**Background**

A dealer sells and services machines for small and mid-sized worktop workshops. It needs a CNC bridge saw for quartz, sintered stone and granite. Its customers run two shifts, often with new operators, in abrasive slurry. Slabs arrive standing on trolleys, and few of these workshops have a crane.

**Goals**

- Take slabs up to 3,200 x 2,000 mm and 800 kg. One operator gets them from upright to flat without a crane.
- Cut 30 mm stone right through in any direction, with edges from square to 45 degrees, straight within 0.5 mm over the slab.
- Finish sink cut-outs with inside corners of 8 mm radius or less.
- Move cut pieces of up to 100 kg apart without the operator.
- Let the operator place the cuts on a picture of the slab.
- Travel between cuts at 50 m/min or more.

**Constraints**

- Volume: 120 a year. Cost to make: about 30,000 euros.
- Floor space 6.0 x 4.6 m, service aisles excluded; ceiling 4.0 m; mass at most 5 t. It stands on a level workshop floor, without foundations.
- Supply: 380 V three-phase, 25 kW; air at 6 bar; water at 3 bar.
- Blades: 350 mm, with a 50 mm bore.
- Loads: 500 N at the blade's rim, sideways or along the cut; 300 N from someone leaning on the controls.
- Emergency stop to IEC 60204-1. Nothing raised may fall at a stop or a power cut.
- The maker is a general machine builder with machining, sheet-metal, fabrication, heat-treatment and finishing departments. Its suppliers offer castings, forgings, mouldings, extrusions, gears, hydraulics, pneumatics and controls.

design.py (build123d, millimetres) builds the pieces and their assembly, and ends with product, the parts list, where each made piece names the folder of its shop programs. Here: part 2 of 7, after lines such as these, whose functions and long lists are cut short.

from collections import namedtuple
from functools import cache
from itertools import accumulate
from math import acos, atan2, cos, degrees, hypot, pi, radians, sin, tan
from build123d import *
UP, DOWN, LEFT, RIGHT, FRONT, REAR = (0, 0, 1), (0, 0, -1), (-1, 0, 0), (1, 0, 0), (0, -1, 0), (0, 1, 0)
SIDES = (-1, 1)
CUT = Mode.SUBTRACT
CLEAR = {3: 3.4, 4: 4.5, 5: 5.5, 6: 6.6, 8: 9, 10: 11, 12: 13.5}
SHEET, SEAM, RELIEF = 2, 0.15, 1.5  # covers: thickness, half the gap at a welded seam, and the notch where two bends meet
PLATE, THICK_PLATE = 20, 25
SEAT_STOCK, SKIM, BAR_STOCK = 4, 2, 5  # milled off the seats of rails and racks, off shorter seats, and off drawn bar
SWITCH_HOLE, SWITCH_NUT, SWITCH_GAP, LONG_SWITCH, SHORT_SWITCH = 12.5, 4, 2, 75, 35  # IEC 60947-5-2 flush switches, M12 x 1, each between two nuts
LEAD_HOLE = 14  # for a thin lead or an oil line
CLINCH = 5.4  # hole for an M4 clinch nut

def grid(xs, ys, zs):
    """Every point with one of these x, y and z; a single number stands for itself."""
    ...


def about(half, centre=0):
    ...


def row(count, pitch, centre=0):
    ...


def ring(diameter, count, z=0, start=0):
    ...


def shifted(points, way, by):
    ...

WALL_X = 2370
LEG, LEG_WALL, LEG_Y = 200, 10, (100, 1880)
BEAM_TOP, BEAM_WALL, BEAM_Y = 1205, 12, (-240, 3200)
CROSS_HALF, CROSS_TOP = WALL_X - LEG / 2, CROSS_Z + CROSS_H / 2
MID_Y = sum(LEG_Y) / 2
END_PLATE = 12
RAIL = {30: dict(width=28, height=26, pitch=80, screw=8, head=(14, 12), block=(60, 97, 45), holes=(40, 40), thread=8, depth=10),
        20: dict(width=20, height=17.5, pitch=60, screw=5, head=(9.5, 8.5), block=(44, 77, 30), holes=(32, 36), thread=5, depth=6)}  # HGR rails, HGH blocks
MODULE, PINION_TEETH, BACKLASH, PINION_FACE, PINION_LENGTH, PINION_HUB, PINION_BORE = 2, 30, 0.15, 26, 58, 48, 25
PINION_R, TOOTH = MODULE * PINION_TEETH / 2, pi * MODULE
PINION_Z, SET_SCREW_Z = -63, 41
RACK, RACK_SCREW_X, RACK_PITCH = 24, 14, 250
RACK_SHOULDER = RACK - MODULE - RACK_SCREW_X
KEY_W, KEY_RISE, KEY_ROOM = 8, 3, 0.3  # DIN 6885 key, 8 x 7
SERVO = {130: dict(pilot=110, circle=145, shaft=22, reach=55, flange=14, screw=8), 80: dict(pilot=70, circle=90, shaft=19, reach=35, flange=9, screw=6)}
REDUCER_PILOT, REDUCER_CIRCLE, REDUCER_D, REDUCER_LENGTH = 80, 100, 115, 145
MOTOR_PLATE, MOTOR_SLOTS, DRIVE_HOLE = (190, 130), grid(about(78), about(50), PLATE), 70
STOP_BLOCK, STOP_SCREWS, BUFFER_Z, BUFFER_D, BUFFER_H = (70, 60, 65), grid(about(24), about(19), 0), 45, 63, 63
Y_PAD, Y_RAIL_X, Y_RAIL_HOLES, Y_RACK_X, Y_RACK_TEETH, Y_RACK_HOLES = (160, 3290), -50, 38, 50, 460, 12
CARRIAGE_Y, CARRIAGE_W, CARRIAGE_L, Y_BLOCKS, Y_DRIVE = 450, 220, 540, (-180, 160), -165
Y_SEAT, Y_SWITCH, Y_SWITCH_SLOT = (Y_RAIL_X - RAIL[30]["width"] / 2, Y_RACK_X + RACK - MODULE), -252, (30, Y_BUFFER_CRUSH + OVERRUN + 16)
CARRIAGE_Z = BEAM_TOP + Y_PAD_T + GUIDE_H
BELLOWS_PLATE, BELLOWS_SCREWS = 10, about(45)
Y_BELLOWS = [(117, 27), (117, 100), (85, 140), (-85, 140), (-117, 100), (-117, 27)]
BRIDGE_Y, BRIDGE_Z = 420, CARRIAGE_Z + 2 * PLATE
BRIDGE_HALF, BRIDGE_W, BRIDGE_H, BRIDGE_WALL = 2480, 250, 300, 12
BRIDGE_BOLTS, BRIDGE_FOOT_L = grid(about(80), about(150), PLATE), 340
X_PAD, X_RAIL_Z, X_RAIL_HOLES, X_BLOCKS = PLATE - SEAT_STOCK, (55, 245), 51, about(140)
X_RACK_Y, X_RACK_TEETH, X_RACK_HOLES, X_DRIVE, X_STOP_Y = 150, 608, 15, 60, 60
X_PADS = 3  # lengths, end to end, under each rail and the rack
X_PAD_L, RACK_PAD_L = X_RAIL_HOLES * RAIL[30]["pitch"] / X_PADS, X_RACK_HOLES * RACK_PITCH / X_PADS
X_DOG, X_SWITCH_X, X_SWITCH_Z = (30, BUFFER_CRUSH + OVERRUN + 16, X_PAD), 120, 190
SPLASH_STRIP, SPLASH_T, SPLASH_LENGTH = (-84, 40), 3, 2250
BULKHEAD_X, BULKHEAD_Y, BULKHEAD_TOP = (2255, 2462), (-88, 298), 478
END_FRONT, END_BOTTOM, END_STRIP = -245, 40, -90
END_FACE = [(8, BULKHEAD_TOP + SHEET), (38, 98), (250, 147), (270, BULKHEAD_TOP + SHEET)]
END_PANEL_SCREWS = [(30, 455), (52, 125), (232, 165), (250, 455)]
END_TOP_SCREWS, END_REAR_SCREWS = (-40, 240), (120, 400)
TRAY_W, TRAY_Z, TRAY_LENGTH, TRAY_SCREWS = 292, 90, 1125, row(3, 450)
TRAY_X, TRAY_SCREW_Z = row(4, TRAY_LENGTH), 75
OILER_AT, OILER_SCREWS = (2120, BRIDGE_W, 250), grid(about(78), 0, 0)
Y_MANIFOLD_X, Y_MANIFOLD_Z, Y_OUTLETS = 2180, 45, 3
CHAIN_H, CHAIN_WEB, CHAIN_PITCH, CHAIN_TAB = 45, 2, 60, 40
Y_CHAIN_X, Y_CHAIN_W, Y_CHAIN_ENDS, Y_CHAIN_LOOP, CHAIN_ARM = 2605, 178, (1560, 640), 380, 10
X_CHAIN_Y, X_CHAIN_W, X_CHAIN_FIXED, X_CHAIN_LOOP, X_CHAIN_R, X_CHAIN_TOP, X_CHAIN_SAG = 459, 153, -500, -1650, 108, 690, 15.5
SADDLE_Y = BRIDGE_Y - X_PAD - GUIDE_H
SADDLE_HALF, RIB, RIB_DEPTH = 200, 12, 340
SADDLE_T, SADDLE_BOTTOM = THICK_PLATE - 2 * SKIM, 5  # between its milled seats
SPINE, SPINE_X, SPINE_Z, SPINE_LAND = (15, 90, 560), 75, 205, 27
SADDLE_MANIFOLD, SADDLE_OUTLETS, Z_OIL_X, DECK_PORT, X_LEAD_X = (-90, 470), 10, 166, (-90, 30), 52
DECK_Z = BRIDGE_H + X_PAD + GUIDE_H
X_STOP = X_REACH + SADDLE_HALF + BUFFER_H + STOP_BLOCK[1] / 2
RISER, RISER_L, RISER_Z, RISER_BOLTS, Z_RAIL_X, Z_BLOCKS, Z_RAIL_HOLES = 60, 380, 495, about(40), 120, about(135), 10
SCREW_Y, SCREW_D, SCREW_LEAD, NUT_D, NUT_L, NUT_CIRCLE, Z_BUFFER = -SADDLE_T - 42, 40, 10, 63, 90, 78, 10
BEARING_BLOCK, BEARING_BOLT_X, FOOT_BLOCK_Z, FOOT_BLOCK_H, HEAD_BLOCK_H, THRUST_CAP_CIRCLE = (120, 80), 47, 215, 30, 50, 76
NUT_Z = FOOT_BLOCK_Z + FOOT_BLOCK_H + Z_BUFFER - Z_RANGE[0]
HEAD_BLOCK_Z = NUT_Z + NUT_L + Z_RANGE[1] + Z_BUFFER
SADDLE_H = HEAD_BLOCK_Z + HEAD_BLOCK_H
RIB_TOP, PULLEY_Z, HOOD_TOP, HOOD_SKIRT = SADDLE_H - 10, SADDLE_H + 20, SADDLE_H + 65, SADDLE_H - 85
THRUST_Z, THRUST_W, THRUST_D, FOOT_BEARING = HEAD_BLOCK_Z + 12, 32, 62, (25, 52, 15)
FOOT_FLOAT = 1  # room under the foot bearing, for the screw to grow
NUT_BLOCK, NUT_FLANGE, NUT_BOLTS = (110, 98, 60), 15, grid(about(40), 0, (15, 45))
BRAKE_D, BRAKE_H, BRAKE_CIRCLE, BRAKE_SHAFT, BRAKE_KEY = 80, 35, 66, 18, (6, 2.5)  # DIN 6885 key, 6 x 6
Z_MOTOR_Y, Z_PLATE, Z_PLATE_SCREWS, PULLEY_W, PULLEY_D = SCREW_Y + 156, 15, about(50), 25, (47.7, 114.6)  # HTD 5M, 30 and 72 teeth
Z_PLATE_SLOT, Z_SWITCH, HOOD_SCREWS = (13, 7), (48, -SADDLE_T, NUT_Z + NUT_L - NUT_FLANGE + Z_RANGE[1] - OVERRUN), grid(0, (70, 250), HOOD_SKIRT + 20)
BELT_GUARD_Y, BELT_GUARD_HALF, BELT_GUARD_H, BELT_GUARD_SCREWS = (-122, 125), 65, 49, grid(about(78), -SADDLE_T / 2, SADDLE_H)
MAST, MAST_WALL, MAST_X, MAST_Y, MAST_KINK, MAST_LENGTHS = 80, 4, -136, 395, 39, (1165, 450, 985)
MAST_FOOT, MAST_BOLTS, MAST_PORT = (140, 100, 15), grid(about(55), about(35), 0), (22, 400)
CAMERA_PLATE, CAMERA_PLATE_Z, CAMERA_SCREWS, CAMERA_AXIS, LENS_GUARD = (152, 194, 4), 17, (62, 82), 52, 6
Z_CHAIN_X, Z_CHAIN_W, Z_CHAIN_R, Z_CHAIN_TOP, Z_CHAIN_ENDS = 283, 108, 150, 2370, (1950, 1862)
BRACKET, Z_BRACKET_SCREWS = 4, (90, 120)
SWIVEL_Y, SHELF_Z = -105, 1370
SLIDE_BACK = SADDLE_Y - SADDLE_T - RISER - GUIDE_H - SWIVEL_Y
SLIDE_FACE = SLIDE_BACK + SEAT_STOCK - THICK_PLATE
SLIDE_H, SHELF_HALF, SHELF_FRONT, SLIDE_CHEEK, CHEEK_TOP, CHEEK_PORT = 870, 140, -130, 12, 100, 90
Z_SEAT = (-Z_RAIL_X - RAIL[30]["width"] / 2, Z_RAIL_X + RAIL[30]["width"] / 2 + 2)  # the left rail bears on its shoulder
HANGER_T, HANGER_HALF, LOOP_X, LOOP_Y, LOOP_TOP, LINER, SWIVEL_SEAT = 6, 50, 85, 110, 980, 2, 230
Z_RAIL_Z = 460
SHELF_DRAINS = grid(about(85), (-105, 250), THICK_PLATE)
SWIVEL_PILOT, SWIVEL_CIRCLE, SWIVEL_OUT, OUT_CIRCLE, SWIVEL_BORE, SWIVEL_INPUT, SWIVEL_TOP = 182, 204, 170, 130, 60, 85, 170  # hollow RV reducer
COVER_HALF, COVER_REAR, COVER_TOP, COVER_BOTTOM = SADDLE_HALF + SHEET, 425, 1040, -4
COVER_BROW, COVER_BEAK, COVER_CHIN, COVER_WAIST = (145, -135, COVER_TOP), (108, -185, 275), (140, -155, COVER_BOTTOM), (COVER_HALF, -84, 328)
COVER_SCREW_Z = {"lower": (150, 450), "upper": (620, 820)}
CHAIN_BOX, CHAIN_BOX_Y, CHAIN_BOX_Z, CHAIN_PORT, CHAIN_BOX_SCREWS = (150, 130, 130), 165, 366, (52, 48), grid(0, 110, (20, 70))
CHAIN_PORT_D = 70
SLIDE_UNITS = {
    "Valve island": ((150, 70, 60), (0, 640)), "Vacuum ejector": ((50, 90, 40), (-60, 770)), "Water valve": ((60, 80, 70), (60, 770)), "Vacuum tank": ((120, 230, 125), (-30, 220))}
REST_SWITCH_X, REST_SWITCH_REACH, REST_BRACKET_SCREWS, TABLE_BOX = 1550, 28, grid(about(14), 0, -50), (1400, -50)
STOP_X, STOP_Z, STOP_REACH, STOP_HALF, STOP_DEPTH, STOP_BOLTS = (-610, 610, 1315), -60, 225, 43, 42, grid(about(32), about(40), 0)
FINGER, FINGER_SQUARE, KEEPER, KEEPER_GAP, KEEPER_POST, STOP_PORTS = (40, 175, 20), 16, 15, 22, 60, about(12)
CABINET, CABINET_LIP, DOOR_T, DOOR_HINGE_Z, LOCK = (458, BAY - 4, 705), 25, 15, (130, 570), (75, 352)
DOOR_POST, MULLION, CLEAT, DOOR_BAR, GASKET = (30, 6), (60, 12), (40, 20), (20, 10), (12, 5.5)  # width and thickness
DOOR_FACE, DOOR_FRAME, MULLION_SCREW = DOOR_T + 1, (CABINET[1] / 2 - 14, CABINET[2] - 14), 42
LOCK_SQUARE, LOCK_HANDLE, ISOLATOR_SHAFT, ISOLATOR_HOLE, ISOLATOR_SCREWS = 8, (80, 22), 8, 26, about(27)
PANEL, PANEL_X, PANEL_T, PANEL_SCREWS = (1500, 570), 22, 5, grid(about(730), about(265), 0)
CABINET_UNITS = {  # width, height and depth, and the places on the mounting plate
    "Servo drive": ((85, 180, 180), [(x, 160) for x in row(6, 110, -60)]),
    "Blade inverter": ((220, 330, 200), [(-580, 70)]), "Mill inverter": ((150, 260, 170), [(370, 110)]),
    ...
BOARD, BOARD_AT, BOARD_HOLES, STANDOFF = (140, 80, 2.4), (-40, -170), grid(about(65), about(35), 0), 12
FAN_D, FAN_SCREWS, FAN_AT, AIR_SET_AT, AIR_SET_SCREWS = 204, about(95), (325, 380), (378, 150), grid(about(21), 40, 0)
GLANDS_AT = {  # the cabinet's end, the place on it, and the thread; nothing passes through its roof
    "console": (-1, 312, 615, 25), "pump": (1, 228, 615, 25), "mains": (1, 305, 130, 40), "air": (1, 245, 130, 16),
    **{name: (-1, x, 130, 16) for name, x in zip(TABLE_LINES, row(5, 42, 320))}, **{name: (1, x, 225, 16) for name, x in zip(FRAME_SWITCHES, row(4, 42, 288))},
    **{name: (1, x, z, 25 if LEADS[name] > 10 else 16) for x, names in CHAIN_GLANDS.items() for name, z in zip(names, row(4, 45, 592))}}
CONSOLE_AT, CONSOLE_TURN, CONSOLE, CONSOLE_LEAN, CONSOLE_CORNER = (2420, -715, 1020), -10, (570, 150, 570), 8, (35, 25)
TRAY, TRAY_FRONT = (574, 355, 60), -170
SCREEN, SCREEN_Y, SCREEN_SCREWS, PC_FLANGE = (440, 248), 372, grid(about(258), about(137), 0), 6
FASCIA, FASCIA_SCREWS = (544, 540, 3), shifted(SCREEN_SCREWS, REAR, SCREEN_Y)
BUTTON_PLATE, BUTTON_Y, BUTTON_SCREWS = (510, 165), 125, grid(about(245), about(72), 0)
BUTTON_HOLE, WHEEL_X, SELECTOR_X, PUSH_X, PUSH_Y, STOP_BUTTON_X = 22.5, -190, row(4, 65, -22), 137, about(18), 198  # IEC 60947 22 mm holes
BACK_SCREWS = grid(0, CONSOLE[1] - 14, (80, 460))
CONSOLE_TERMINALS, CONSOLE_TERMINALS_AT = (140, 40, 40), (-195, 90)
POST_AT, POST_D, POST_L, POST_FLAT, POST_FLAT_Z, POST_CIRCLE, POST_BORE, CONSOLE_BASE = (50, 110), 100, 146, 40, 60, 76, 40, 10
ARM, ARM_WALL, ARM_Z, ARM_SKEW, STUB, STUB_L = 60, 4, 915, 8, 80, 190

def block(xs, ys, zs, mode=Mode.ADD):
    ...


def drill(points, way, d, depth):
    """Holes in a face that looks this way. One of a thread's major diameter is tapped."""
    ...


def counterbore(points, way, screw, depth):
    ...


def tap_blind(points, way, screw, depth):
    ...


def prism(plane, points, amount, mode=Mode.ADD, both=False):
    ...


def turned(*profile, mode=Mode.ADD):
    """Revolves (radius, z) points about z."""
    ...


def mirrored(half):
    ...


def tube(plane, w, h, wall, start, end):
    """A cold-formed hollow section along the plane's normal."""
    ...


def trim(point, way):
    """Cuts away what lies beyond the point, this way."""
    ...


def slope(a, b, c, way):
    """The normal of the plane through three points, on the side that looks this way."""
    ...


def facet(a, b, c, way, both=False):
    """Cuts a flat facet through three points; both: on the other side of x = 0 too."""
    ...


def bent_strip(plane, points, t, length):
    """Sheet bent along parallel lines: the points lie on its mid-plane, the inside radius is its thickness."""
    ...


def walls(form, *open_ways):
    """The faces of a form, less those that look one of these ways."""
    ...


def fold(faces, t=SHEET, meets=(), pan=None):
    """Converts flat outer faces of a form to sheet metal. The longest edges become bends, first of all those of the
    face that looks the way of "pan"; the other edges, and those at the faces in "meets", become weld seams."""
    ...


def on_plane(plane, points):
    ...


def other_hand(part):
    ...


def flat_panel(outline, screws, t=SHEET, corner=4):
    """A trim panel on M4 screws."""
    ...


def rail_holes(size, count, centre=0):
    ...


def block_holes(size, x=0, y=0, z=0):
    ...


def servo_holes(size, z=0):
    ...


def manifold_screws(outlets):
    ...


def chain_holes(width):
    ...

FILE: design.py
def make_switch_bracket():
    """Holds the switch that says that the table lies on its rests; origin on the rear beam's upper front edge"""
    with BuildPart() as bracket:
        bent_strip(Plane.YZ, [(-BRACKET / 2, -65), (-BRACKET / 2, BRACKET / 2), (-REST_SWITCH_REACH - 18, BRACKET / 2)], BRACKET, 50)
        drill(REST_BRACKET_SCREWS, REAR, CLEAR[6], BRACKET)
        drill([(0, -REST_SWITCH_REACH, BRACKET)], UP, SWITCH_HOLE, BRACKET)
    return bracket.part


def make_stop_finger():
    """Swings up to carry the slab while the table tilts. It floats on the square of its shaft, so that the load goes into the keeper"""
    w, length, t = FINGER
    with BuildPart() as finger:
        with BuildSketch():
            with Locations((-(length - w / 2) / 2, 0)):
                SlotCenterToCenter(length - w / 2, w)
            RectangleRounded(FINGER_SQUARE + 0.6, FINGER_SQUARE + 0.6, 1, mode=CUT)
        extrude(amount=t)
    return finger.part


def make_stop_keeper():
    """Bridges the finger, takes the slab's weight off it, and carries its actuator."""
    neck, head = KEEPER_POST / 2, 53
    with BuildPart() as keeper:
        prism(Plane.XY, [(STOP_HALF, -head), (STOP_HALF, head), (-STOP_HALF, head), (-STOP_HALF - 20, neck), (-STOP_REACH, neck), (-STOP_REACH, -neck), (-STOP_HALF - 20, -neck), (-STOP_HALF, -head)], KEEPER)
        drill([(0, 0, KEEPER)], UP, 24, KEEPER)
        drill(shifted(STOP_BOLTS, UP, KEEPER), UP, 6, KEEPER)
    return keeper.part


def make_keeper_post():
    """Stands a keeper off the table's front"""
    with BuildPart() as post:
        block(about(KEEPER_GAP / 2), about(KEEPER_POST / 2), (0, KEEPER_GAP))
    return post.part


# ================================================================ cabinet: origin under the middle of its back
PANEL_PLANE = Plane((PANEL_X + PANEL_T, 0, CABINET[2] / 2), x_dir=REAR, z_dir=RIGHT)
ISOLATOR_AT = PANEL_PLANE.from_local_coords(CABINET_UNITS["Main breaker"][1][0])
POST_SPAN, MULLION_SCREWS = (CABINET_LIP + 0.5, CABINET[2] - CABINET_LIP - 0.5), grid(0, 0, (MULLION_SCREW, CABINET[2] - MULLION_SCREW))


def unit_ears(size, at=(0, 0)):
    """Two screws for a unit, and four for an inverter."""
    return grid(about(size[0] / 2 - 20, at[0]) if min(size) >= 150 else at[0], about(size[1] / 2 + 8, at[1]), 0)


def make_cabinet_shell():
    depth, length, height = CABINET
    with BuildPart() as shell:
        bent_strip(Plane.XZ, [(depth - 1, CABINET_LIP), (depth - 1, 1), (1, 1), (1, height - 1), (depth - 1, height - 1), (depth - 1, height - CABINET_LIP)], SHEET, length - 2 * SHEET)
        drill([(Y_CHAIN_X - CROSS_HALF - SHEET + x, Y_CHAIN_ENDS[0] - MID_Y + CHAIN_TAB, height) for x in chain_holes(Y_CHAIN_W)], UP, CLINCH, SHEET)
    return shell.part


def cabinet_end(side):
    """With the openings for a fan or a filter and for the glands"""
    with BuildPart() as end:
        block((0, CABINET[0]), (0, CABINET[2]), (0, SHEET))
        drill([(*FAN_AT, SHEET)], UP, FAN_D, SHEET)
        drill([(FAN_AT[0] + x, FAN_AT[1] + y, SHEET) for x in FAN_SCREWS for y in FAN_SCREWS], UP, CLINCH, SHEET)
        for at, x, z, thread in GLANDS_AT.values():
            if at == side:
                drill([(x, z, SHEET)], UP, thread + 0.5, SHEET)
        if side > 0:
            drill(shifted(AIR_SET_SCREWS, (*AIR_SET_AT, SHEET), 1), UP, CLINCH, SHEET)
    return end.part


def make_cabinet_front_end():
    return cabinet_end(-1)


def make_cabinet_rear_end():
    return cabinet_end(1)


def make_door_post():
    """Stands flush between the cabinet's lips, for a door's gasket to bear on"""
    with BuildPart() as post:
        block((-DOOR_POST[1], 0), about(DOOR_POST[0] / 2), POST_SPAN)
    return post.part


def make_mullion():
    """Meets both gaskets and catches the locks; it unscrews to let the mounting plate out"""
    with BuildPart() as bar:
        block((-MULLION[1], 0), about(MULLION[0] / 2), POST_SPAN)
        counterbore(MULLION_SCREWS, RIGHT, 6, MULLION[1])
    return bar.part


def make_cleat():
    """Holds one end of the mullion"""
    with BuildPart() as cleat:
        block((-CLEAT[1], 0), about(CLEAT[0] / 2), (SHEET, MULLION_SCREW + 12))
        drill(MULLION_SCREWS[:1], RIGHT, 6, CLEAT[1])
    return cleat.part


def make_panel_rail():
    """Stands the mounting plate off the cabinet's back"""
    with BuildPart() as rail:
        block(about(10), about(PANEL[1] / 2), (0, PANEL_X - SHEET))
        drill([(0, y, PANEL_X - SHEET) for y in sorted({p[1] for p in PANEL_SCREWS})], UP, 6, PANEL_X - SHEET)
    return rail.part


def board_holes():
    return [(BOARD_AT[0] + x, BOARD_AT[1] + y, 0) for x, y, _ in BOARD_HOLES]


def make_mounting_plate():
    """Carries the drives and the switchgear"""
    with BuildPart() as plate:
        block(about(PANEL[0] / 2), about(PANEL[1] / 2), (-PANEL_T, 0))
        drill(PANEL_SCREWS, UP, CLEAR[6], PANEL_T)
        drill([p for size, places in CABINET_UNITS.values() for at in places for p in unit_ears(size, at)], UP, 5, PANEL_T)
        drill(board_holes(), UP, 4.2, PANEL_T)
    return plate.part


def make_valve_board():
    """Switches the two brakes and the six valves of the head from the controller's outputs"""
    with BuildPart() as board:
        with BuildSketch():
            Rectangle(*BOARD[:2])
            with Locations(*BOARD_HOLES):
                Circle(1.6, mode=CUT)
        extrude(amount=BOARD[2])
    return board.part


def lock_screws():
    return [(LOCK[0], z) for z in about(20, LOCK[1])]


def cabinet_door():
    """Origin at its free lower corner, on the outer face"""
    with BuildPart() as form:
        block((-DOOR_T, 0), (1.5, CABINET[1] / 2), (2, CABINET[2] - 2))
    with BuildPart() as door:
        fold(walls(form.part, LEFT))
        drill([(0, *LOCK)], RIGHT, 22, SHEET)
        drill([(0, *p) for p in lock_screws()], RIGHT, CLEAR[4], SHEET)
    return door.part


def make_rear_door():
    """With the holes for the main switch's handle"""
    with BuildPart() as door:
        add(cabinet_door())
        drill([(0, ISOLATOR_AT.Y, ISOLATOR_AT.Z)], RIGHT, ISOLATOR_HOLE, SHEET)
        drill(grid(0, ISOLATOR_AT.Y, [ISOLATOR_AT.Z + z for z in ISOLATOR_SCREWS]), RIGHT, CLINCH, SHEET)
    return door.part


def make_front_door():
    return other_hand(cabinet_door())


def make_door_stile():
    """With the rails, it stiffens a door and carries its gasket"""
    with BuildPart() as bar:
        block(about(DOOR_BAR[0] / 2), about(DOOR_FRAME[1] / 2), (0, DOOR_BAR[1]))
    return bar.part


def make_door_rail():
    with BuildPart() as bar:
        block(about(DOOR_FRAME[0] / 2 - DOOR_BAR[0]), about(DOOR_BAR[0] / 2), (0, DOOR_BAR[1]))
    return bar.part


# ================================================================ console: origin on the tray, under the middle of the face
CONSOLE_FACE = Plane((0, 0, 0), x_dir=RIGHT, z_dir=(0, -cos(radians(CONSOLE_LEAN)), sin(radians(CONSOLE_LEAN))))
CONSOLE_PLACE = Location(CONSOLE_AT, (0, 0, CONSOLE_TURN))
POST_PLACE = Location((CONSOLE_PLACE * Pos(*POST_AT, -SHEET)).position, (0, 0, -ARM_SKEW))
ARM_LENGTH = (LEG_Y[0] - STUB / 2 - POST_PLACE.position.Y) / cos(radians(ARM_SKEW)) - POST_FLAT
STUB_PORT = POST_PLACE.position.X + (ARM_LENGTH + POST_FLAT) * sin(radians(ARM_SKEW)) - WALL_X - LEG / 2


def button_screws():
    return [(x, BUTTON_Y + y) for x, y, _ in BUTTON_SCREWS]


def console_windows(mode=CUT):
    with Locations((0, SCREEN_Y)):
        RectangleRounded(*SCREEN, 3, mode=mode)
    with Locations((0, BUTTON_Y)):
        RectangleRounded(BUTTON_PLATE[0] - 44, BUTTON_PLATE[1] - 50, 8, mode=mode)


def make_console_stub():
    with BuildPart() as stub:
        tube(Plane.YZ, STUB, STUB, ARM_WALL, 0, STUB_L)
        drill([(STUB_PORT, STUB / 2, 0)], REAR, 25, STUB)  # cable way
    return stub.part


def make_console_arm():
    with BuildPart() as arm:
        tube(Plane.YZ, ARM, ARM, ARM_WALL, 0, ARM_LENGTH + ARM)
        trim((ARM_LENGTH, 0, 0), (cos(radians(ARM_SKEW)), sin(radians(ARM_SKEW)), 0))
    return arm.part


def make_console_post():
    r = POST_D / 2
    with BuildPart() as post:
        turned((0, -POST_L), (r - 6, -POST_L), (r, 6 - POST_L), (r, -1), (r - 1, 0), (0, 0))
        drill([(0, 0, 0)], UP, POST_BORE, 120)  # cable way
        block(about(r), (POST_FLAT, r), (-POST_L, -POST_FLAT_Z), CUT)
        drill([(0, POST_FLAT, ARM_Z - POST_PLACE.position.Z)], REAR, 25, POST_FLAT)
        tap_blind(ring(POST_CIRCLE, 4, 0, 45), UP, 8, 18)
    return post.part


def post_screws():
    return [(POST_AT[0] + x, POST_AT[1] + y, 0) for x, y, _ in ring(POST_CIRCLE, 4, 0, 45 - ARM_SKEW - CONSOLE_TURN)]


def make_console_tray():
    with BuildPart() as form:
        block(about(TRAY[0] / 2), (TRAY_FRONT, TRAY_FRONT + TRAY[1]), (-TRAY[2], 0))
    with BuildPart() as tray:
        fold(walls(form.part, DOWN))
        drill(post_screws(), UP, CLEAR[8], SHEET)
        drill([(*POST_AT, 0)], UP, POST_BORE, SHEET)
    return tray.part


def make_console_base():
    """Welded between the shell's sides, it takes a push on the screen down into the post"""
    with BuildPart() as base:
        block(about(CONSOLE[0] / 2 - SHEET), (8, CONSOLE[1]), (0, CONSOLE_BASE))
        drill(shifted(post_screws(), UP, CONSOLE_BASE), UP, CLEAR[8], CONSOLE_BASE)
        drill([(*POST_AT, CONSOLE_BASE)], UP, POST_BORE, CONSOLE_BASE)
        drill(shifted(unit_ears(CONSOLE_TERMINALS, CONSOLE_TERMINALS_AT), UP, CONSOLE_BASE), UP, 5, CONSOLE_BASE)
    return base.part


def console_outline(half, top):
    return mirrored([(half, 0), (half, top - CONSOLE_CORNER[1]), (half - CONSOLE_CORNER[0], top)])


def make_console_shell():
    with BuildPart() as form:
        prism(Plane.XZ, console_outline(CONSOLE[0] / 2, CONSOLE[2]), -CONSOLE[1])
        trim(CONSOLE_FACE.origin, CONSOLE_FACE.z_dir)
    with BuildPart() as shell:
        fold(walls(form.part, REAR, DOWN), pan=CONSOLE_FACE.z_dir)
        with BuildSketch(CONSOLE_FACE):
            console_windows(Mode.ADD)
        extrude(amount=-SHEET, mode=CUT)
        drill(on_plane(CONSOLE_FACE, button_screws()), CONSOLE_FACE.z_dir, CLINCH, SHEET)
        drill(on_plane(CONSOLE_FACE, FASCIA_SCREWS), CONSOLE_FACE.z_dir, CLEAR[4], SHEET)
        for side in SIDES:
            drill(shifted(BACK_SCREWS, RIGHT, side * CONSOLE[0] / 2), (side, 0, 0), CLINCH, SHEET)
    return shell.part


def make_console_back():
    half, rear = CONSOLE[0] / 2 + SHEET / 2, CONSOLE[1] + 3
    with BuildPart() as back:
        bent_strip(Plane.XY.offset(CONSOLE[2] / 2), [(-half, rear - 28), (-half, rear), (half, rear), (half, rear - 28)], SHEET, CONSOLE[2] - 2)
        for side in SIDES:
            block((side * (half - CONSOLE_CORNER[0]), side * (half + SHEET)), (0, rear + SHEET), (CONSOLE[2] - CONSOLE_CORNER[1], CONSOLE[2]), CUT)
            drill(shifted(BACK_SCREWS, RIGHT, side * (half + SHEET / 2)), (side, 0, 0), CLEAR[4], SHEET)
    return back.part


def make_fascia():
    with BuildPart() as fascia:
        with BuildSketch():
            Polygon(*[(x, y + 20) for x, y in console_outline(FASCIA[0] / 2, FASCIA[1])], align=None)
            console_windows()
        extrude(amount=FASCIA[2])
        drill(shifted(FASCIA_SCREWS + button_screws(), UP, FASCIA[2]), UP, CLEAR[4], FASCIA[2])
    return fascia.part


def button_places():
    return grid([WHEEL_X, *SELECTOR_X, STOP_BUTTON_X], 0, 0) + grid(PUSH_X, PUSH_Y, 0)


def make_button_plate():
    with BuildPart() as plate:
        with BuildSketch():
            RectangleRounded(*BUTTON_PLATE, 6)
        extrude(amount=-SHEET)
        drill(BUTTON_SCREWS, UP, CLEAR[4], SHEET)
        drill(button_places(), UP, BUTTON_HOLE, SHEET)
    return plate.part


# ================================================================ rack drives: origin under the motor plate, on the pinion's axis
def make_motor_plate():
    """Its wide bolt holes leave room to set the mesh of the pinion"""
    with BuildPart() as plate:
        with BuildSketch():
            RectangleRounded(*MOTOR_PLATE, 8)
            Circle(REDUCER_PILOT / 2, mode=CUT)
        extrude(amount=PLATE)
        drill(MOTOR_SLOTS, UP, 12.5, PLATE)
        counterbore(ring(REDUCER_CIRCLE, 4, 0, 45), DOWN, 8, PLATE)
    return plate.part


def make_pinion():
    base, root, tip = PINION_R * cos(radians(20)), PINION_R - 1.25 * MODULE, PINION_R + MODULE

    def flank(r, side):
        angle = acos(min(base / r, 1))
        half = (TOOTH / 2 - BACKLASH) / (2 * PINION_R) + tan(radians(20)) - radians(20) - tan(angle) + angle
        return (r * cos(half), side * r * sin(half))

    with BuildSketch() as tooth:
        with BuildLine():
            for side in SIDES:
                ThreePointArc(flank(base, side), flank(PINION_R, side), flank(tip, side))
            Line(flank(tip, -1), flank(tip, 1))
            Polyline(flank(base, -1), flank(root - 1, -1), flank(root - 1, 1), flank(base, 1))
        make_face()
    with BuildPart() as pinion:
        with BuildSketch():
            Circle(root)
            with PolarLocations(0, PINION_TEETH):
                add(tooth.sketch)
        extrude(amount=PINION_FACE)
        turned((0, PINION_FACE), (PINION_HUB / 2, PINION_FACE), (PINION_HUB / 2, PINION_LENGTH - 1), (PINION_HUB / 2 - 1, PINION_LENGTH), (0, PINION_LENGTH))
        turned((0, 0), (PINION_BORE / 2, 0), (PINION_BORE / 2, PINION_LENGTH - 0.5), (PINION_BORE / 2 + 0.5, PINION_LENGTH), (0, PINION_LENGTH), mode=CUT)
        block((0, PINION_BORE / 2 + KEY_RISE + KEY_ROOM), about(KEY_W / 2), (0, PINION_LENGTH), CUT)
        drill([(0, PINION_HUB / 2, SET_SCREW_Z)], REAR, 6, PINION_HUB / 2)
    return pinion.part


# ================================================================ bridge
DRIVE_X = Y_RACK_X - PINION_R
BRIDGE_FOOT_Y = BRIDGE_Y + BRIDGE_W / 2 - CARRIAGE_Y


def make_right_carriage():
    """Milled on both faces, it rides on two blocks and carries the bridge's foot, the Y drive and the home switch"""
    with BuildPart() as plate:
        block(about(CARRIAGE_W / 2), about(CARRIAGE_L / 2), (0, PLATE))
        drill([(DRIVE_X, Y_DRIVE, PLATE)], UP, DRIVE_HOLE, PLATE)
        drill([(0, Y_SWITCH, PLATE)], UP, SWITCH_HOLE, PLATE)
        counterbore([p for y in Y_BLOCKS for p in block_holes(30, Y_RAIL_X, y, PLATE)], UP, 8, PLATE)
        drill([(DRIVE_X + x, Y_DRIVE + y, z) for x, y, z in MOTOR_SLOTS], UP, 10, PLATE)
        drill(shifted(BRIDGE_BOLTS, REAR, BRIDGE_FOOT_Y), UP, 12, PLATE)
        for end in SIDES:
            tap_blind(grid(BELLOWS_SCREWS, end * CARRIAGE_L / 2, PLATE / 2), (0, end, 0), 6, 14)
    return plate.part


def make_left_carriage():
    return other_hand(make_right_carriage())


def make_bellows_plate():
    """Takes the end of a Y bellows; its tongue meets the buffer"""
    lift = CARRIAGE_Z - BEAM_TOP
    with BuildPart() as plate:
        prism(Plane.XY, mirrored([(32, -33), (32, -15), (Y_BELLOWS[0][0], -15), *[(x, z - lift) for x, z in Y_BELLOWS[1:3]]]), BELLOWS_PLATE)
        drill(grid(BELLOWS_SCREWS, PLATE / 2, BELLOWS_PLATE), UP, CLEAR[6], BELLOWS_PLATE)
    return plate.part


def make_bridge_beam():
    with BuildPart() as beam:
        tube(Plane((0, BRIDGE_W / 2, BRIDGE_H / 2), x_dir=REAR, z_dir=RIGHT), BRIDGE_W, BRIDGE_H, BRIDGE_WALL, -BRIDGE_HALF, BRIDGE_HALF)
        drill([(at + y, X_STOP_Y + x, BRIDGE_H) for x, y, _ in STOP_SCREWS for at in about(X_STOP)], UP, 10, BRIDGE_WALL)
        drill(tray_screws() + oiler_screws(), REAR, 6, BRIDGE_WALL)
        drill([(at + x, BRIDGE_W, Y_MANIFOLD_Z) for x, _, _ in manifold_screws(Y_OUTLETS) for at in about(Y_MANIFOLD_X)], REAR, 5, BRIDGE_WALL)
    return beam.part


def tray_screws():
    return grid([middle + x for middle in TRAY_X for x in TRAY_SCREWS], BRIDGE_W, TRAY_Z + TRAY_SCREW_Z)


def oiler_screws():
    return shifted(OILER_SCREWS, OILER_AT, 1)


def make_bridge_foot():
    """Its sole is milled in one setting with the rail seats"""
    with BuildPart() as foot:
        block(about(CARRIAGE_W / 2), about(BRIDGE_FOOT_L / 2), (0, PLATE))
        drill(BRIDGE_BOLTS, UP, CLEAR[12], PLATE)
    return foot.part


def make_x_pad():
    """One length of the seat of an X rail, with a datum shoulder under the rail; milled, drilled and tapped after the bridge is welded"""
    with BuildPart() as pad:
        block(about(25), about(X_PAD_L / 2), (0, PLATE))
        block((-25, RAIL[30]["width"] / 2), about(X_PAD_L / 2), (X_PAD, PLATE), CUT)
        drill(grid(0, rail_holes(30, X_RAIL_HOLES // X_PADS), X_PAD), UP, 8, X_PAD)
    return pad.part


def make_rack_pad():
    """One length of the seat of the X rack, with a shoulder behind it"""
    with BuildPart() as pad:
        block(about(20), about(RACK_PAD_L / 2), (0, PLATE))
        block((-20, RACK_SHOULDER), about(RACK_PAD_L / 2), (X_PAD, PLATE), CUT)
        drill(grid(0, row(X_RACK_HOLES // X_PADS, RACK_PITCH), X_PAD), UP, 6, X_PAD)
    return pad.part


def make_switch_dog():
    """Trips the X switch at each end of the travel"""
    with BuildPart() as dog:
        block(about(X_DOG[0] / 2), about(X_DOG[1] / 2), (0, X_DOG[2]))
    return dog.part


def make_splash_strip():
    """Shuts the slot between the beam and the skirt of the X bellows."""
    with BuildPart() as strip:
        block(about(SPLASH_LENGTH / 2), SPLASH_STRIP, (-SPLASH_T, 0))
    return strip.part


def make_bulkhead():
    """Straddles the beam; the inner ones take the ends of the bellows, and all hold the end covers."""
    front, rear = BULKHEAD_Y
    with BuildPart() as plate:
        with BuildSketch():
            Polygon((front, 40), (front + 40, 0), (rear, 0), (rear, BULKHEAD_TOP), (front, BULKHEAD_TOP), align=None)
            with Locations((BRIDGE_W / 2, 0)):
                RectangleRounded(BRIDGE_W + 0.6, 2 * BRIDGE_H, 2 * BRIDGE_WALL - 1, mode=CUT)
        extrude(amount=END_PLATE)
        tap_blind(grid(END_TOP_SCREWS, BULKHEAD_TOP, END_PLATE / 2), REAR, 5, 12)
        tap_blind(grid(rear, END_REAR_SCREWS, END_PLATE / 2), RIGHT, 5, 12)
    return plate.part


def end_faces():
    """The cover on the right end of the bridge, from the inner bulkhead out: the faces of its wall, and those of its lid."""
    (top_in, top), (low_in, low_z), (low_out, out_z), (top_out, _) = END_FACE
    with BuildPart() as form:
        prism(Plane.XZ.offset(-END_FRONT), [(-SHEET, END_BOTTOM), (372, END_BOTTOM), (340, 413), (top_out + 8, top), (-SHEET, top)], END_FRONT - BULKHEAD_Y[1] - SHEET)
        facet((top_out, END_FRONT, top), (low_out, END_FRONT, out_z), (340, -180, 413), FRONT)
        facet((low_in, END_FRONT, low_z), (low_out, END_FRONT, out_z), (330, -212, END_BOTTOM), FRONT)
        facet((top_in, END_FRONT, top), (low_in, END_FRONT, low_z), (-SHEET, -205, low_z), LEFT)
        facet((-SHEET, END_STRIP, 0), (-SHEET, END_STRIP, 1), (-SHEET + 0.5, BULKHEAD_Y[1], 0), LEFT)
    faces = [f for f in walls(form.part, DOWN) if f.normal_at().X > -0.99 or f.center().Y < END_STRIP]
    return [f for f in faces if f.normal_at().Z < 0.5], [f for f in faces if f.normal_at().Z >= 0.5]


def end_screw_x():
    return [x - BULKHEAD_X[0] + END_PLATE / 2 for x in BULKHEAD_X]


def make_right_end_cover():
    wall, lid = end_faces()
    with BuildPart() as cover:
        fold(wall, meets=lid)
        block((-SHEET, 0), (-195, END_STRIP), (-60, END_BOTTOM + 1))
        drill([(x, END_FRONT, z) for x, z in END_PANEL_SCREWS], FRONT, CLINCH, SHEET)
        drill(grid(end_screw_x(), BULKHEAD_Y[1] + SHEET, END_REAR_SCREWS), REAR, CLEAR[5], SHEET)
    return cover.part


def make_left_end_cover():
    return other_hand(make_right_end_cover())


def make_right_end_lid():
    wall, lid = end_faces()
    with BuildPart() as cover:
        fold(lid, meets=wall)
        drill(grid(end_screw_x(), END_TOP_SCREWS, BULKHEAD_TOP + SHEET), UP, CLEAR[5], SHEET)
    return cover.part


def make_left_end_lid():
    return other_hand(make_right_end_lid())


def make_end_panel():
    inset = [(7, -7), (7, 8), (-7, 7), (-7, -7)]
    return flat_panel([(x + dx, z + dz) for (x, z), (dx, dz) in zip(END_FACE, inset)], END_PANEL_SCREWS)


def chain_tray(holes):
    with BuildPart() as tray:
        bent_strip(Plane.YZ, [(1, 95), (1, -1), (TRAY_W, -1), (TRAY_W, 45)], SHEET, TRAY_LENGTH - 1)
        drill(grid(TRAY_SCREWS, SHEET, TRAY_SCREW_Z), REAR, CLEAR[6], SHEET)
        if holes:
            drill(holes, UP, CLINCH, SHEET)
    return tray.part


def make_chain_tray():
    """The length of tray that takes the fixed end of the X chain"""
    return chain_tray(grid(X_CHAIN_FIXED + CHAIN_TAB - TRAY_X[1], [X_CHAIN_Y - BRIDGE_W + y for y in chain_holes(X_CHAIN_W)], 0))


def make_cable_tray():
    """Behind the beam"""
    return chain_tray([])


def make_y_chain_arm():
    reach = Y_CHAIN_X - WALL_X - CARRIAGE_W / 2
    with BuildPart() as arm:
        block((0, reach + Y_CHAIN_W / 2), about(35), (0, CHAIN_ARM))
        drill(grid([reach + x for x in chain_holes(Y_CHAIN_W)], 0, CHAIN_ARM), UP, 4, CHAIN_ARM)
    return arm.part


# ================================================================ saddle
X_DRIVE_Y = BRIDGE_Y + X_RACK_Y + PINION_R - SADDLE_Y

HEAD_BOLT_Z, FOOT_BOLT_Z = about(13, HEAD_BLOCK_Z + HEAD_BLOCK_H / 2), FOOT_BLOCK_Z + FOOT_BLOCK_H / 2
Z_CHAIN_REAR = SWIVEL_Y + CHAIN_BOX_Y + SHEET + CHAIN_H + 2 * Z_CHAIN_R - SADDLE_Y
X_SWITCH = (X_SWITCH_X, -SADDLE_T, X_SWITCH_Z)
Z_BRACKET_Z = Z_CHAIN_ENDS[0] - CHAIN_TAB - BRIDGE_Z


def x_block_holes():
    return [(x + v, -SADDLE_T, z + u) for x in X_BLOCKS for z in X_RAIL_Z for u, v, _ in block_holes(30)]


def saddle_blank():
    with BuildPart() as plate:
        block(about(SADDLE_HALF), (-SADDLE_T - SKIM, SKIM), (SADDLE_BOTTOM, SADDLE_H))
    return plate.part


def saddle_seats():
    """Across the front: the strips beside the two spines."""
    inner, outer = about(SPINE_LAND / 2, SPINE_X)
    return [(-SADDLE_HALF, -outer), (-inner, inner), (outer, SADDLE_HALF)]


def make_saddle_plate():
    """Rides on the four X blocks. Their seat, and those of the risers and the screw's bearings, are milled after welding"""
    with BuildPart() as plate:
        add(saddle_blank())
        block(about(SADDLE_HALF), (0, SKIM), (SADDLE_BOTTOM, BRIDGE_H), CUT)
        for strip in saddle_seats():
            block(strip, (-SADDLE_T - SKIM, -SADDLE_T), (SADDLE_BOTTOM, SADDLE_H), CUT)
        counterbore(x_block_holes(), FRONT, 8, THICK_PLATE)
        drill(grid(about(Z_RAIL_X), -SADDLE_T, [RISER_Z + z for z in RISER_BOLTS]), FRONT, 12, THICK_PLATE)
        drill(grid(about(BEARING_BOLT_X), -SADDLE_T, (*HEAD_BOLT_Z, FOOT_BOLT_Z)), FRONT, 10, THICK_PLATE)
        drill([X_SWITCH, Z_SWITCH], FRONT, SWITCH_HOLE, THICK_PLATE)
        drill([*grid(about(Z_OIL_X), -SADDLE_T, RISER_Z), (X_LEAD_X, *X_SWITCH[1:])], FRONT, LEAD_HOLE, THICK_PLATE)
        tap_blind([(SADDLE_MANIFOLD[0] + x, SKIM, SADDLE_MANIFOLD[1]) for x, _, _ in manifold_screws(SADDLE_OUTLETS)], REAR, 5, 12)
        tap_blind(BELT_GUARD_SCREWS, UP, 5, 12)
    return plate.part


def make_saddle_spine():
    """Two of them stiffen the saddle's front, from the upper X rail to the upper Z blocks; under them the head swings past"""
    t, depth, length = SPINE
    with BuildPart() as spine:
        prism(Plane.YZ.offset(-t / 2), [(0, 0), (0, length), (-depth / 3, length), (-depth, length - 200), (-depth, 60), (-depth / 3, 0)], t)
    return spine.part


def make_saddle_rib():
    """Its lower lug meets the X buffer"""
    low = BRIDGE_H + 10
    with BuildPart() as rib:
        prism(Plane.YZ, [(SKIM, low), (170, low), (180, DECK_Z - 10), (RIB_DEPTH, DECK_Z - 10), (RIB_DEPTH, RIB_TOP), (SKIM, RIB_TOP)], RIB)
        tap_blind(grid(RIB / 2, [Z_MOTOR_Y + y for y in Z_PLATE_SCREWS], RIB_TOP), UP, 6, 16)
        drill(HOOD_SCREWS, LEFT, 5, RIB)
        drill(grid(0, Z_BRACKET_SCREWS, Z_BRACKET_Z), LEFT, 5, RIB)
    return rib.part


def make_deck():
    """Carries the X drive and the mast"""
    half, tab = SADDLE_HALF - RIB, about(MAST_FOOT[0] / 2, MAST_X)
    with BuildPart() as deck:
        prism(Plane.XY, [(-half, SKIM), (half, SKIM), (half, RIB_DEPTH + 2), (tab[1], RIB_DEPTH + 2), (tab[1], MAST_Y + MAST_FOOT[1] / 2), (tab[0], MAST_Y + MAST_FOOT[1] / 2), (tab[0], RIB_DEPTH + 2), (-half, RIB_DEPTH + 2)], PLATE)
        drill([(X_DRIVE, X_DRIVE_Y, PLATE)], UP, DRIVE_HOLE, PLATE)
        drill([(*DECK_PORT, PLATE)], UP, 30, PLATE)
        drill([(X_DRIVE + y, X_DRIVE_Y + x, z) for x, y, z in MOTOR_SLOTS] + [(MAST_X + x, MAST_Y + y, PLATE) for x, y, _ in MAST_BOLTS], UP, 10, PLATE)
    return deck.part


def make_riser():
    """Holds two Z blocks off the saddle, to make room for the ball screw"""
    with BuildPart() as riser:
        block(about(RISER / 2), about(RISER_L / 2), (0, RISER))
        counterbore([p for y in Z_BLOCKS for p in block_holes(30, 0, y)], DOWN, 8, RISER)
        drill(grid(0, RISER_BOLTS, RISER), UP, CLEAR[12], RISER)
    return riser.part


def bearing_block(height, bore, depth, floor, bolt_z):
    back = -SADDLE_T - SCREW_Y
    with BuildPart() as housing:
        block(about(BEARING_BLOCK[0] / 2), (back - BEARING_BLOCK[1], back), (0, height))
        drill([(0, 0, height)], UP, floor, height)
        drill([(0, 0, height)], UP, bore, depth)
        drill(grid(about(BEARING_BOLT_X), back - BEARING_BLOCK[1], bolt_z), FRONT, CLEAR[10], BEARING_BLOCK[1])
    return housing.part


def make_foot_block():
    """Holds the floating 6205 at the foot of the ball screw, and the brake under it"""
    with BuildPart() as housing:
        add(bearing_block(FOOT_BLOCK_H, FOOT_BEARING[1], 20 + FOOT_FLOAT, 46, FOOT_BOLT_Z - FOOT_BLOCK_Z))
        tap_blind(ring(BRAKE_CIRCLE, 4, 0, 45), DOWN, 5, 13)
    return housing.part


def make_thrust_block():
    """Holds the paired angular-contact bearings that the slide hangs from"""
    with BuildPart() as housing:
        add(bearing_block(HEAD_BLOCK_H, THRUST_D, SADDLE_H - THRUST_Z, 54, [z - HEAD_BLOCK_Z for z in HEAD_BOLT_Z]))
        tap_blind(ring(THRUST_CAP_CIRCLE, 4, HEAD_BLOCK_H, 45), UP, 6, 14)
    return housing.part


def bearing_cap(d, bore, spigot, depth, circle):
    inner = [(bore / 2, 8), (bore / 2, -depth)] if bore else [(0, 8), (0, 2 - depth), (spigot / 2 - 5, 2 - depth), (spigot / 2 - 5, -depth)]
    with BuildPart() as cap:
        turned(*inner, (spigot / 2 - 0.5, -depth), (spigot / 2 - 0.03, 0.5 - depth), (spigot / 2 - 0.03, 0), (d / 2, 0), (d / 2, 7), (d / 2 - 1, 8))
        drill(ring(circle, 4, 8, 45), UP, CLEAR[6], 8)
    return cap.part


def make_thrust_cap():
    return bearing_cap(92, 54, THRUST_D, SADDLE_H - THRUST_Z - THRUST_W, THRUST_CAP_CIRCLE)


def z_plate_slots():
    return grid(about(SADDLE_HALF - RIB / 2), Z_PLATE_SCREWS, 0)


def make_z_motor_plate():
    """Its slots tension the belt"""
    with BuildPart() as plate:
        with BuildSketch():
            RectangleRounded(2 * SADDLE_HALF, 150, 6)
            Circle(SERVO[130]["pilot"] / 2, mode=CUT)
            with Locations(*z_plate_slots()):
                SlotOverall(*Z_PLATE_SLOT, rotation=90, mode=CUT)
        extrude(amount=Z_PLATE)
        drill(servo_holes(130, Z_PLATE), UP, 8, Z_PLATE)
    return plate.part


def make_belt_guard():
    """Shuts the belt in where it crosses from the hood to the slide's cover; behind its feet it clears the motor plate"""
    (front, rear), foot = BELT_GUARD_Y, SADDLE_H + SHEET / 2
    with BuildPart() as guard:
        bent_strip(Plane.XZ.offset(-(front + rear) / 2), mirrored([(BELT_GUARD_HALF + 23, foot), (BELT_GUARD_HALF, foot), (BELT_GUARD_HALF, SADDLE_H + BELT_GUARD_H)]), SHEET, rear - front)
        block(about(SADDLE_HALF), (4, rear), (SADDLE_H, RIB_TOP + Z_PLATE + 3), CUT)
        drill(shifted(BELT_GUARD_SCREWS, UP, SHEET), UP, CLEAR[5], SHEET)
    return guard.part


def make_hood():
    """Covers the two servos behind the slide"""
    with BuildPart() as form:
        block(about(COVER_HALF), (2, RIB_DEPTH + 2 * SHEET), (HOOD_SKIRT, HOOD_TOP))
    with BuildPart() as hood:
        fold(walls(form.part, DOWN, FRONT), pan=UP)
        block(about(SADDLE_HALF - SEAM), (RIB_DEPTH + SHEET, RIB_DEPTH + 2 * SHEET), (DECK_Z + 150, HOOD_SKIRT + 1))
        for side in SIDES:
            drill(shifted(HOOD_SCREWS, RIGHT, side * COVER_HALF), (side, 0, 0), CLEAR[5], SHEET)
    return hood.part


def make_z_chain_bracket():
    t, reach = BRACKET, Z_CHAIN_X - SADDLE_HALF
    with BuildPart() as bracket:
        bent_strip(Plane.XY, [(t / 2, Z_BRACKET_SCREWS[1] + 14), (t / 2, Z_CHAIN_REAR + t / 2), (reach + Z_CHAIN_W / 2, Z_CHAIN_REAR + t / 2)], t, 50)
        drill(grid(t, Z_BRACKET_SCREWS, 0), RIGHT, CLEAR[5], t)
        drill(grid([reach + x for x in chain_holes(Z_CHAIN_W)], Z_CHAIN_REAR, 0), FRONT, 4, t)
    return bracket.part


def make_mast_foot():
    with BuildPart() as foot:
        with BuildSketch():
            RectangleRounded(*MAST_FOOT[:2], 6)
        extrude(amount=MAST_FOOT[2])
        drill(shifted(MAST_BOLTS, UP, MAST_FOOT[2]), UP, CLEAR[10], MAST_FOOT[2])
    return foot.part


def mast_tube(length, start, end):
    """Along z, leaning toward -y at each joint."""
    with BuildPart() as mast:
        tube(Plane.XY, MAST, MAST, MAST_WALL, -MAST, length + MAST)
        trim((0, 0, 0), (0, -sin(radians(start)), -cos(radians(start))))
        trim((0, 0, length), (0, -sin(radians(end)), cos(radians(end))))
    return mast.part


def make_mast_post():
    with BuildPart() as post:
        add(mast_tube(MAST_LENGTHS[0], 0, MAST_KINK / 2))
        drill([(MAST / 2, 0, MAST_PORT[1])], RIGHT, MAST_PORT[0], MAST_WALL)  # camera cable
    return post.part


def make_mast_knee():
    return mast_tube(MAST_LENGTHS[1], MAST_KINK / 2, MAST_KINK / 2)


def make_mast_arm():
    return mast_tube(MAST_LENGTHS[2], MAST_KINK / 2, 90 - 2 * MAST_KINK)


def make_x_chain_arm():
    reach = BRIDGE_Y + X_CHAIN_Y - SADDLE_Y - MAST_Y - MAST / 2
    with BuildPart() as arm:
        block(about(30), (0, reach + X_CHAIN_W / 2), (0, CHAIN_ARM))
        drill(grid(0, [reach + y for y in chain_holes(X_CHAIN_W)], CHAIN_ARM), UP, 4, CHAIN_ARM)
    return arm.part


def make_camera_plate():
    w, h, t = CAMERA_PLATE
    with BuildPart() as plate:
        bent_strip(Plane.XY.offset(CAMERA_PLATE_Z), [((t - w) / 2, -32), ((t - w) / 2, -t / 2), ((w - t) / 2, -t / 2), ((w - t) / 2, -32)], t, h)
        drill(grid(0, 0, CAMERA_SCREWS), REAR, CLEAR[4], t)
        drill([(0, 0, 0)], REAR, MAST_PORT[0], t)
    return plate.part


def make_lens_guard():
    with BuildPart() as guard:
        with BuildSketch():
            Circle(64)
            Rectangle(128, CAMERA_AXIS, align=(Align.CENTER, Align.MIN))
            with Locations((0, CAMERA_AXIS - CAMERA_PLATE[2])):
                Rectangle(128, 64, align=(Align.CENTER, Align.MIN), mode=CUT)
            Circle(36, mode=CUT)
        extrude(amount=LENS_GUARD)
    return guard.part


# ================================================================ slide
NUT_BLOCK_Z = NUT_Z + NUT_L - NUT_FLANGE - NUT_BLOCK[2]
NUT_SCREWS = [p for k, p in enumerate(ring(NUT_CIRCLE, 12, 0, 15)) if k % 6 not in (2, 3)]  # DIN 69051 flange: eight holes, 15 and 45 degrees off its long axis
NUT_OIL_Z = NUT_BLOCK_Z + NUT_BLOCK[2] / 2 + BRIDGE_Z - SHELF_Z
HATCH_PLANE = Plane((0, *COVER_CHIN[1:]), x_dir=RIGHT, z_dir=slope(COVER_CHIN, COVER_BEAK, (0, *COVER_CHIN[1:]), FRONT))
CHAIN_BOX_PLACE = Pos(COVER_HALF, CHAIN_BOX_Y, CHAIN_BOX_Z)


def nut_bolts():
    return [(x, SLIDE_FACE, z + NUT_BLOCK_Z + BRIDGE_Z - SHELF_Z) for x, _, z in NUT_BOLTS]


def slide_unit_screws():
    return [(x, SLIDE_FACE, z) for size, at in SLIDE_UNITS.values() for x, z, _ in unit_ears(size, at)]


def make_slide_plate():
    """Carries the Z rails and the nut block on a seat in its back, which is milled after welding"""
    with BuildPart() as plate:
        prism(Plane.XZ.offset(-SLIDE_BACK - SEAT_STOCK), mirrored([(SHELF_HALF, 0), (SADDLE_HALF, 64), (SADDLE_HALF, SLIDE_H)]), THICK_PLATE)
        block(Z_SEAT, (SLIDE_BACK, SLIDE_BACK + SEAT_STOCK), (0, SLIDE_H), CUT)
        drill([(0, SLIDE_FACE, NUT_OIL_Z)], FRONT, CLEAR[6], THICK_PLATE)
        drill(grid(about(Z_RAIL_X), SLIDE_FACE, rail_holes(30, Z_RAIL_HOLES, Z_RAIL_Z)), FRONT, 8, THICK_PLATE)
        drill(nut_bolts(), FRONT, CLEAR[10], THICK_PLATE)
        drill(slide_unit_screws(), FRONT, 5, THICK_PLATE)
        for side in SIDES:
            tap_blind(grid(side * SADDLE_HALF, SLIDE_FACE + 12, COVER_SCREW_Z["lower"] + COVER_SCREW_Z["upper"]), (side, 0, 0), 5, 12)
    return plate.part


def make_shelf():
    """The swivel's reducer is piloted in it, on a seat that is milled square to the Z rails"""
    with BuildPart() as shelf:
        prism(Plane.XY, mirrored([(SHELF_HALF - 50, SHELF_FRONT), (SHELF_HALF, SHELF_FRONT + 50), (SHELF_HALF, SLIDE_FACE)]), THICK_PLATE)
        drill([(0, 0, THICK_PLATE)], UP, SWIVEL_SEAT, THICK_PLATE - PLATE)
        drill([(0, 0, PLATE)], UP, SWIVEL_PILOT, PLATE)
        drill(ring(SWIVEL_CIRCLE, 6, PLATE), UP, 8, PLATE)
        drill(SHELF_DRAINS, UP, CLEAR[8], THICK_PLATE)
    return shelf.part


def make_slide_cheek():
    """Runs the slide's whole height in front of a Z rail, and makes a deep channel of it; the cables pass through its port"""
    with BuildPart() as cheek:
        prism(Plane.YZ, [(-60, THICK_PLATE), (SLIDE_FACE, THICK_PLATE), (SLIDE_FACE, SLIDE_H), (SLIDE_FACE - CHEEK_TOP, SLIDE_H), (-60, 60)], SLIDE_CHEEK)
        drill([(0, CHAIN_BOX_Y + CHAIN_PORT[0], CHAIN_BOX_Z + CHAIN_PORT[1])], LEFT, CHEEK_PORT, SLIDE_CHEEK)
    return cheek.part


def make_cable_hanger():
    """Ties the tops of the cheeks, and holds the head's leads over the swivel's axis, a metre above their first bend"""
    shoulder = SLIDE_FACE - CHEEK_TOP
    with BuildPart() as hanger:
        prism(Plane.XY, mirrored([(HANGER_HALF, -HANGER_HALF), (HANGER_HALF, shoulder), (SHELF_HALF, shoulder), (SHELF_HALF, SLIDE_FACE)]), HANGER_T)
        drill([(0, 0, HANGER_T)], UP, CHAIN_PORT_D, HANGER_T)
    return hanger.part


def make_nut_block():
    w, depth, h = NUT_BLOCK
    front = SWIVEL_Y + SLIDE_BACK - SADDLE_Y - SCREW_Y
    with BuildPart() as nut_block:
        block(about(w / 2), (front, front + depth), (0, h))
        drill([(0, 0, h)], UP, NUT_D, h)
        tap_blind(shifted(NUT_SCREWS, UP, h), UP, 8, 20)
        tap_blind(shifted(NUT_BOLTS, REAR, front), FRONT, 10, 22)
        drill([(0, front, h / 2)], FRONT, CLEAR[4], -front)  # oil way to the nut
    return nut_block.part


def cover_form(upper):
    """The faceted cover of the slide, above or below its slanting seam."""
    with BuildPart() as form:
        prism(Plane.XZ.offset(-COVER_REAR), mirrored([(146, COVER_BOTTOM), (COVER_HALF, 54), (COVER_HALF, COVER_TOP - 48), (156, COVER_TOP)]), 700)
        far = COVER_BROW if upper else COVER_CHIN
        facet(far, COVER_BEAK, (0, *COVER_BEAK[1:]), FRONT)
        facet(far, COVER_BEAK, COVER_WAIST, (1, -1, 0), both=True)
        seam = [Vector(p) + Vector(UP) * (0.5 if upper else -0.5) for p in (COVER_BEAK, COVER_WAIST, (0, *COVER_BEAK[1:]))]
        facet(*seam, DOWN if upper else UP)
    return [f for f in walls(form.part, REAR, DOWN) if abs(f.normal_at().Z) < 0.8 or f.normal_at().Z > 0.99]


def cover_screws(which, side):
    return grid(side * COVER_HALF, SLIDE_FACE + 12, COVER_SCREW_Z[which])


def make_upper_cover():
    faces = cover_form(upper=True)
    with BuildPart() as cover:
        fold([f for f in faces if f.normal_at().Z < 0.5], meets=[f for f in faces if f.normal_at().Z >= 0.5])
        for side in SIDES:
            drill(cover_screws("upper", side), (side, 0, 0), CLEAR[5], SHEET)
    return cover.part


def make_cover_lid():
    faces = cover_form(upper=True)
    with BuildPart() as lid:
        fold([f for f in faces if f.normal_at().Z >= 0.5], meets=[f for f in faces if f.normal_at().Z < 0.5])
    return lid.part


def lower_faces():
    """The faces of the lower cover, and those of its left cheek, which is welded in because the brake can't close so deep a channel."""
    faces = cover_form(upper=False)
    cheek = [f for f in faces if f.normal_at().X < -0.1 and f.normal_at().Y > -0.1]
    return [f for f in faces if f not in cheek], cheek


def make_cover_cheek():
    shell, cheek = lower_faces()
    with BuildPart() as cover:
        fold(cheek, meets=shell)
        drill(cover_screws("lower", -1), LEFT, CLEAR[5], SHEET)
    return cover.part
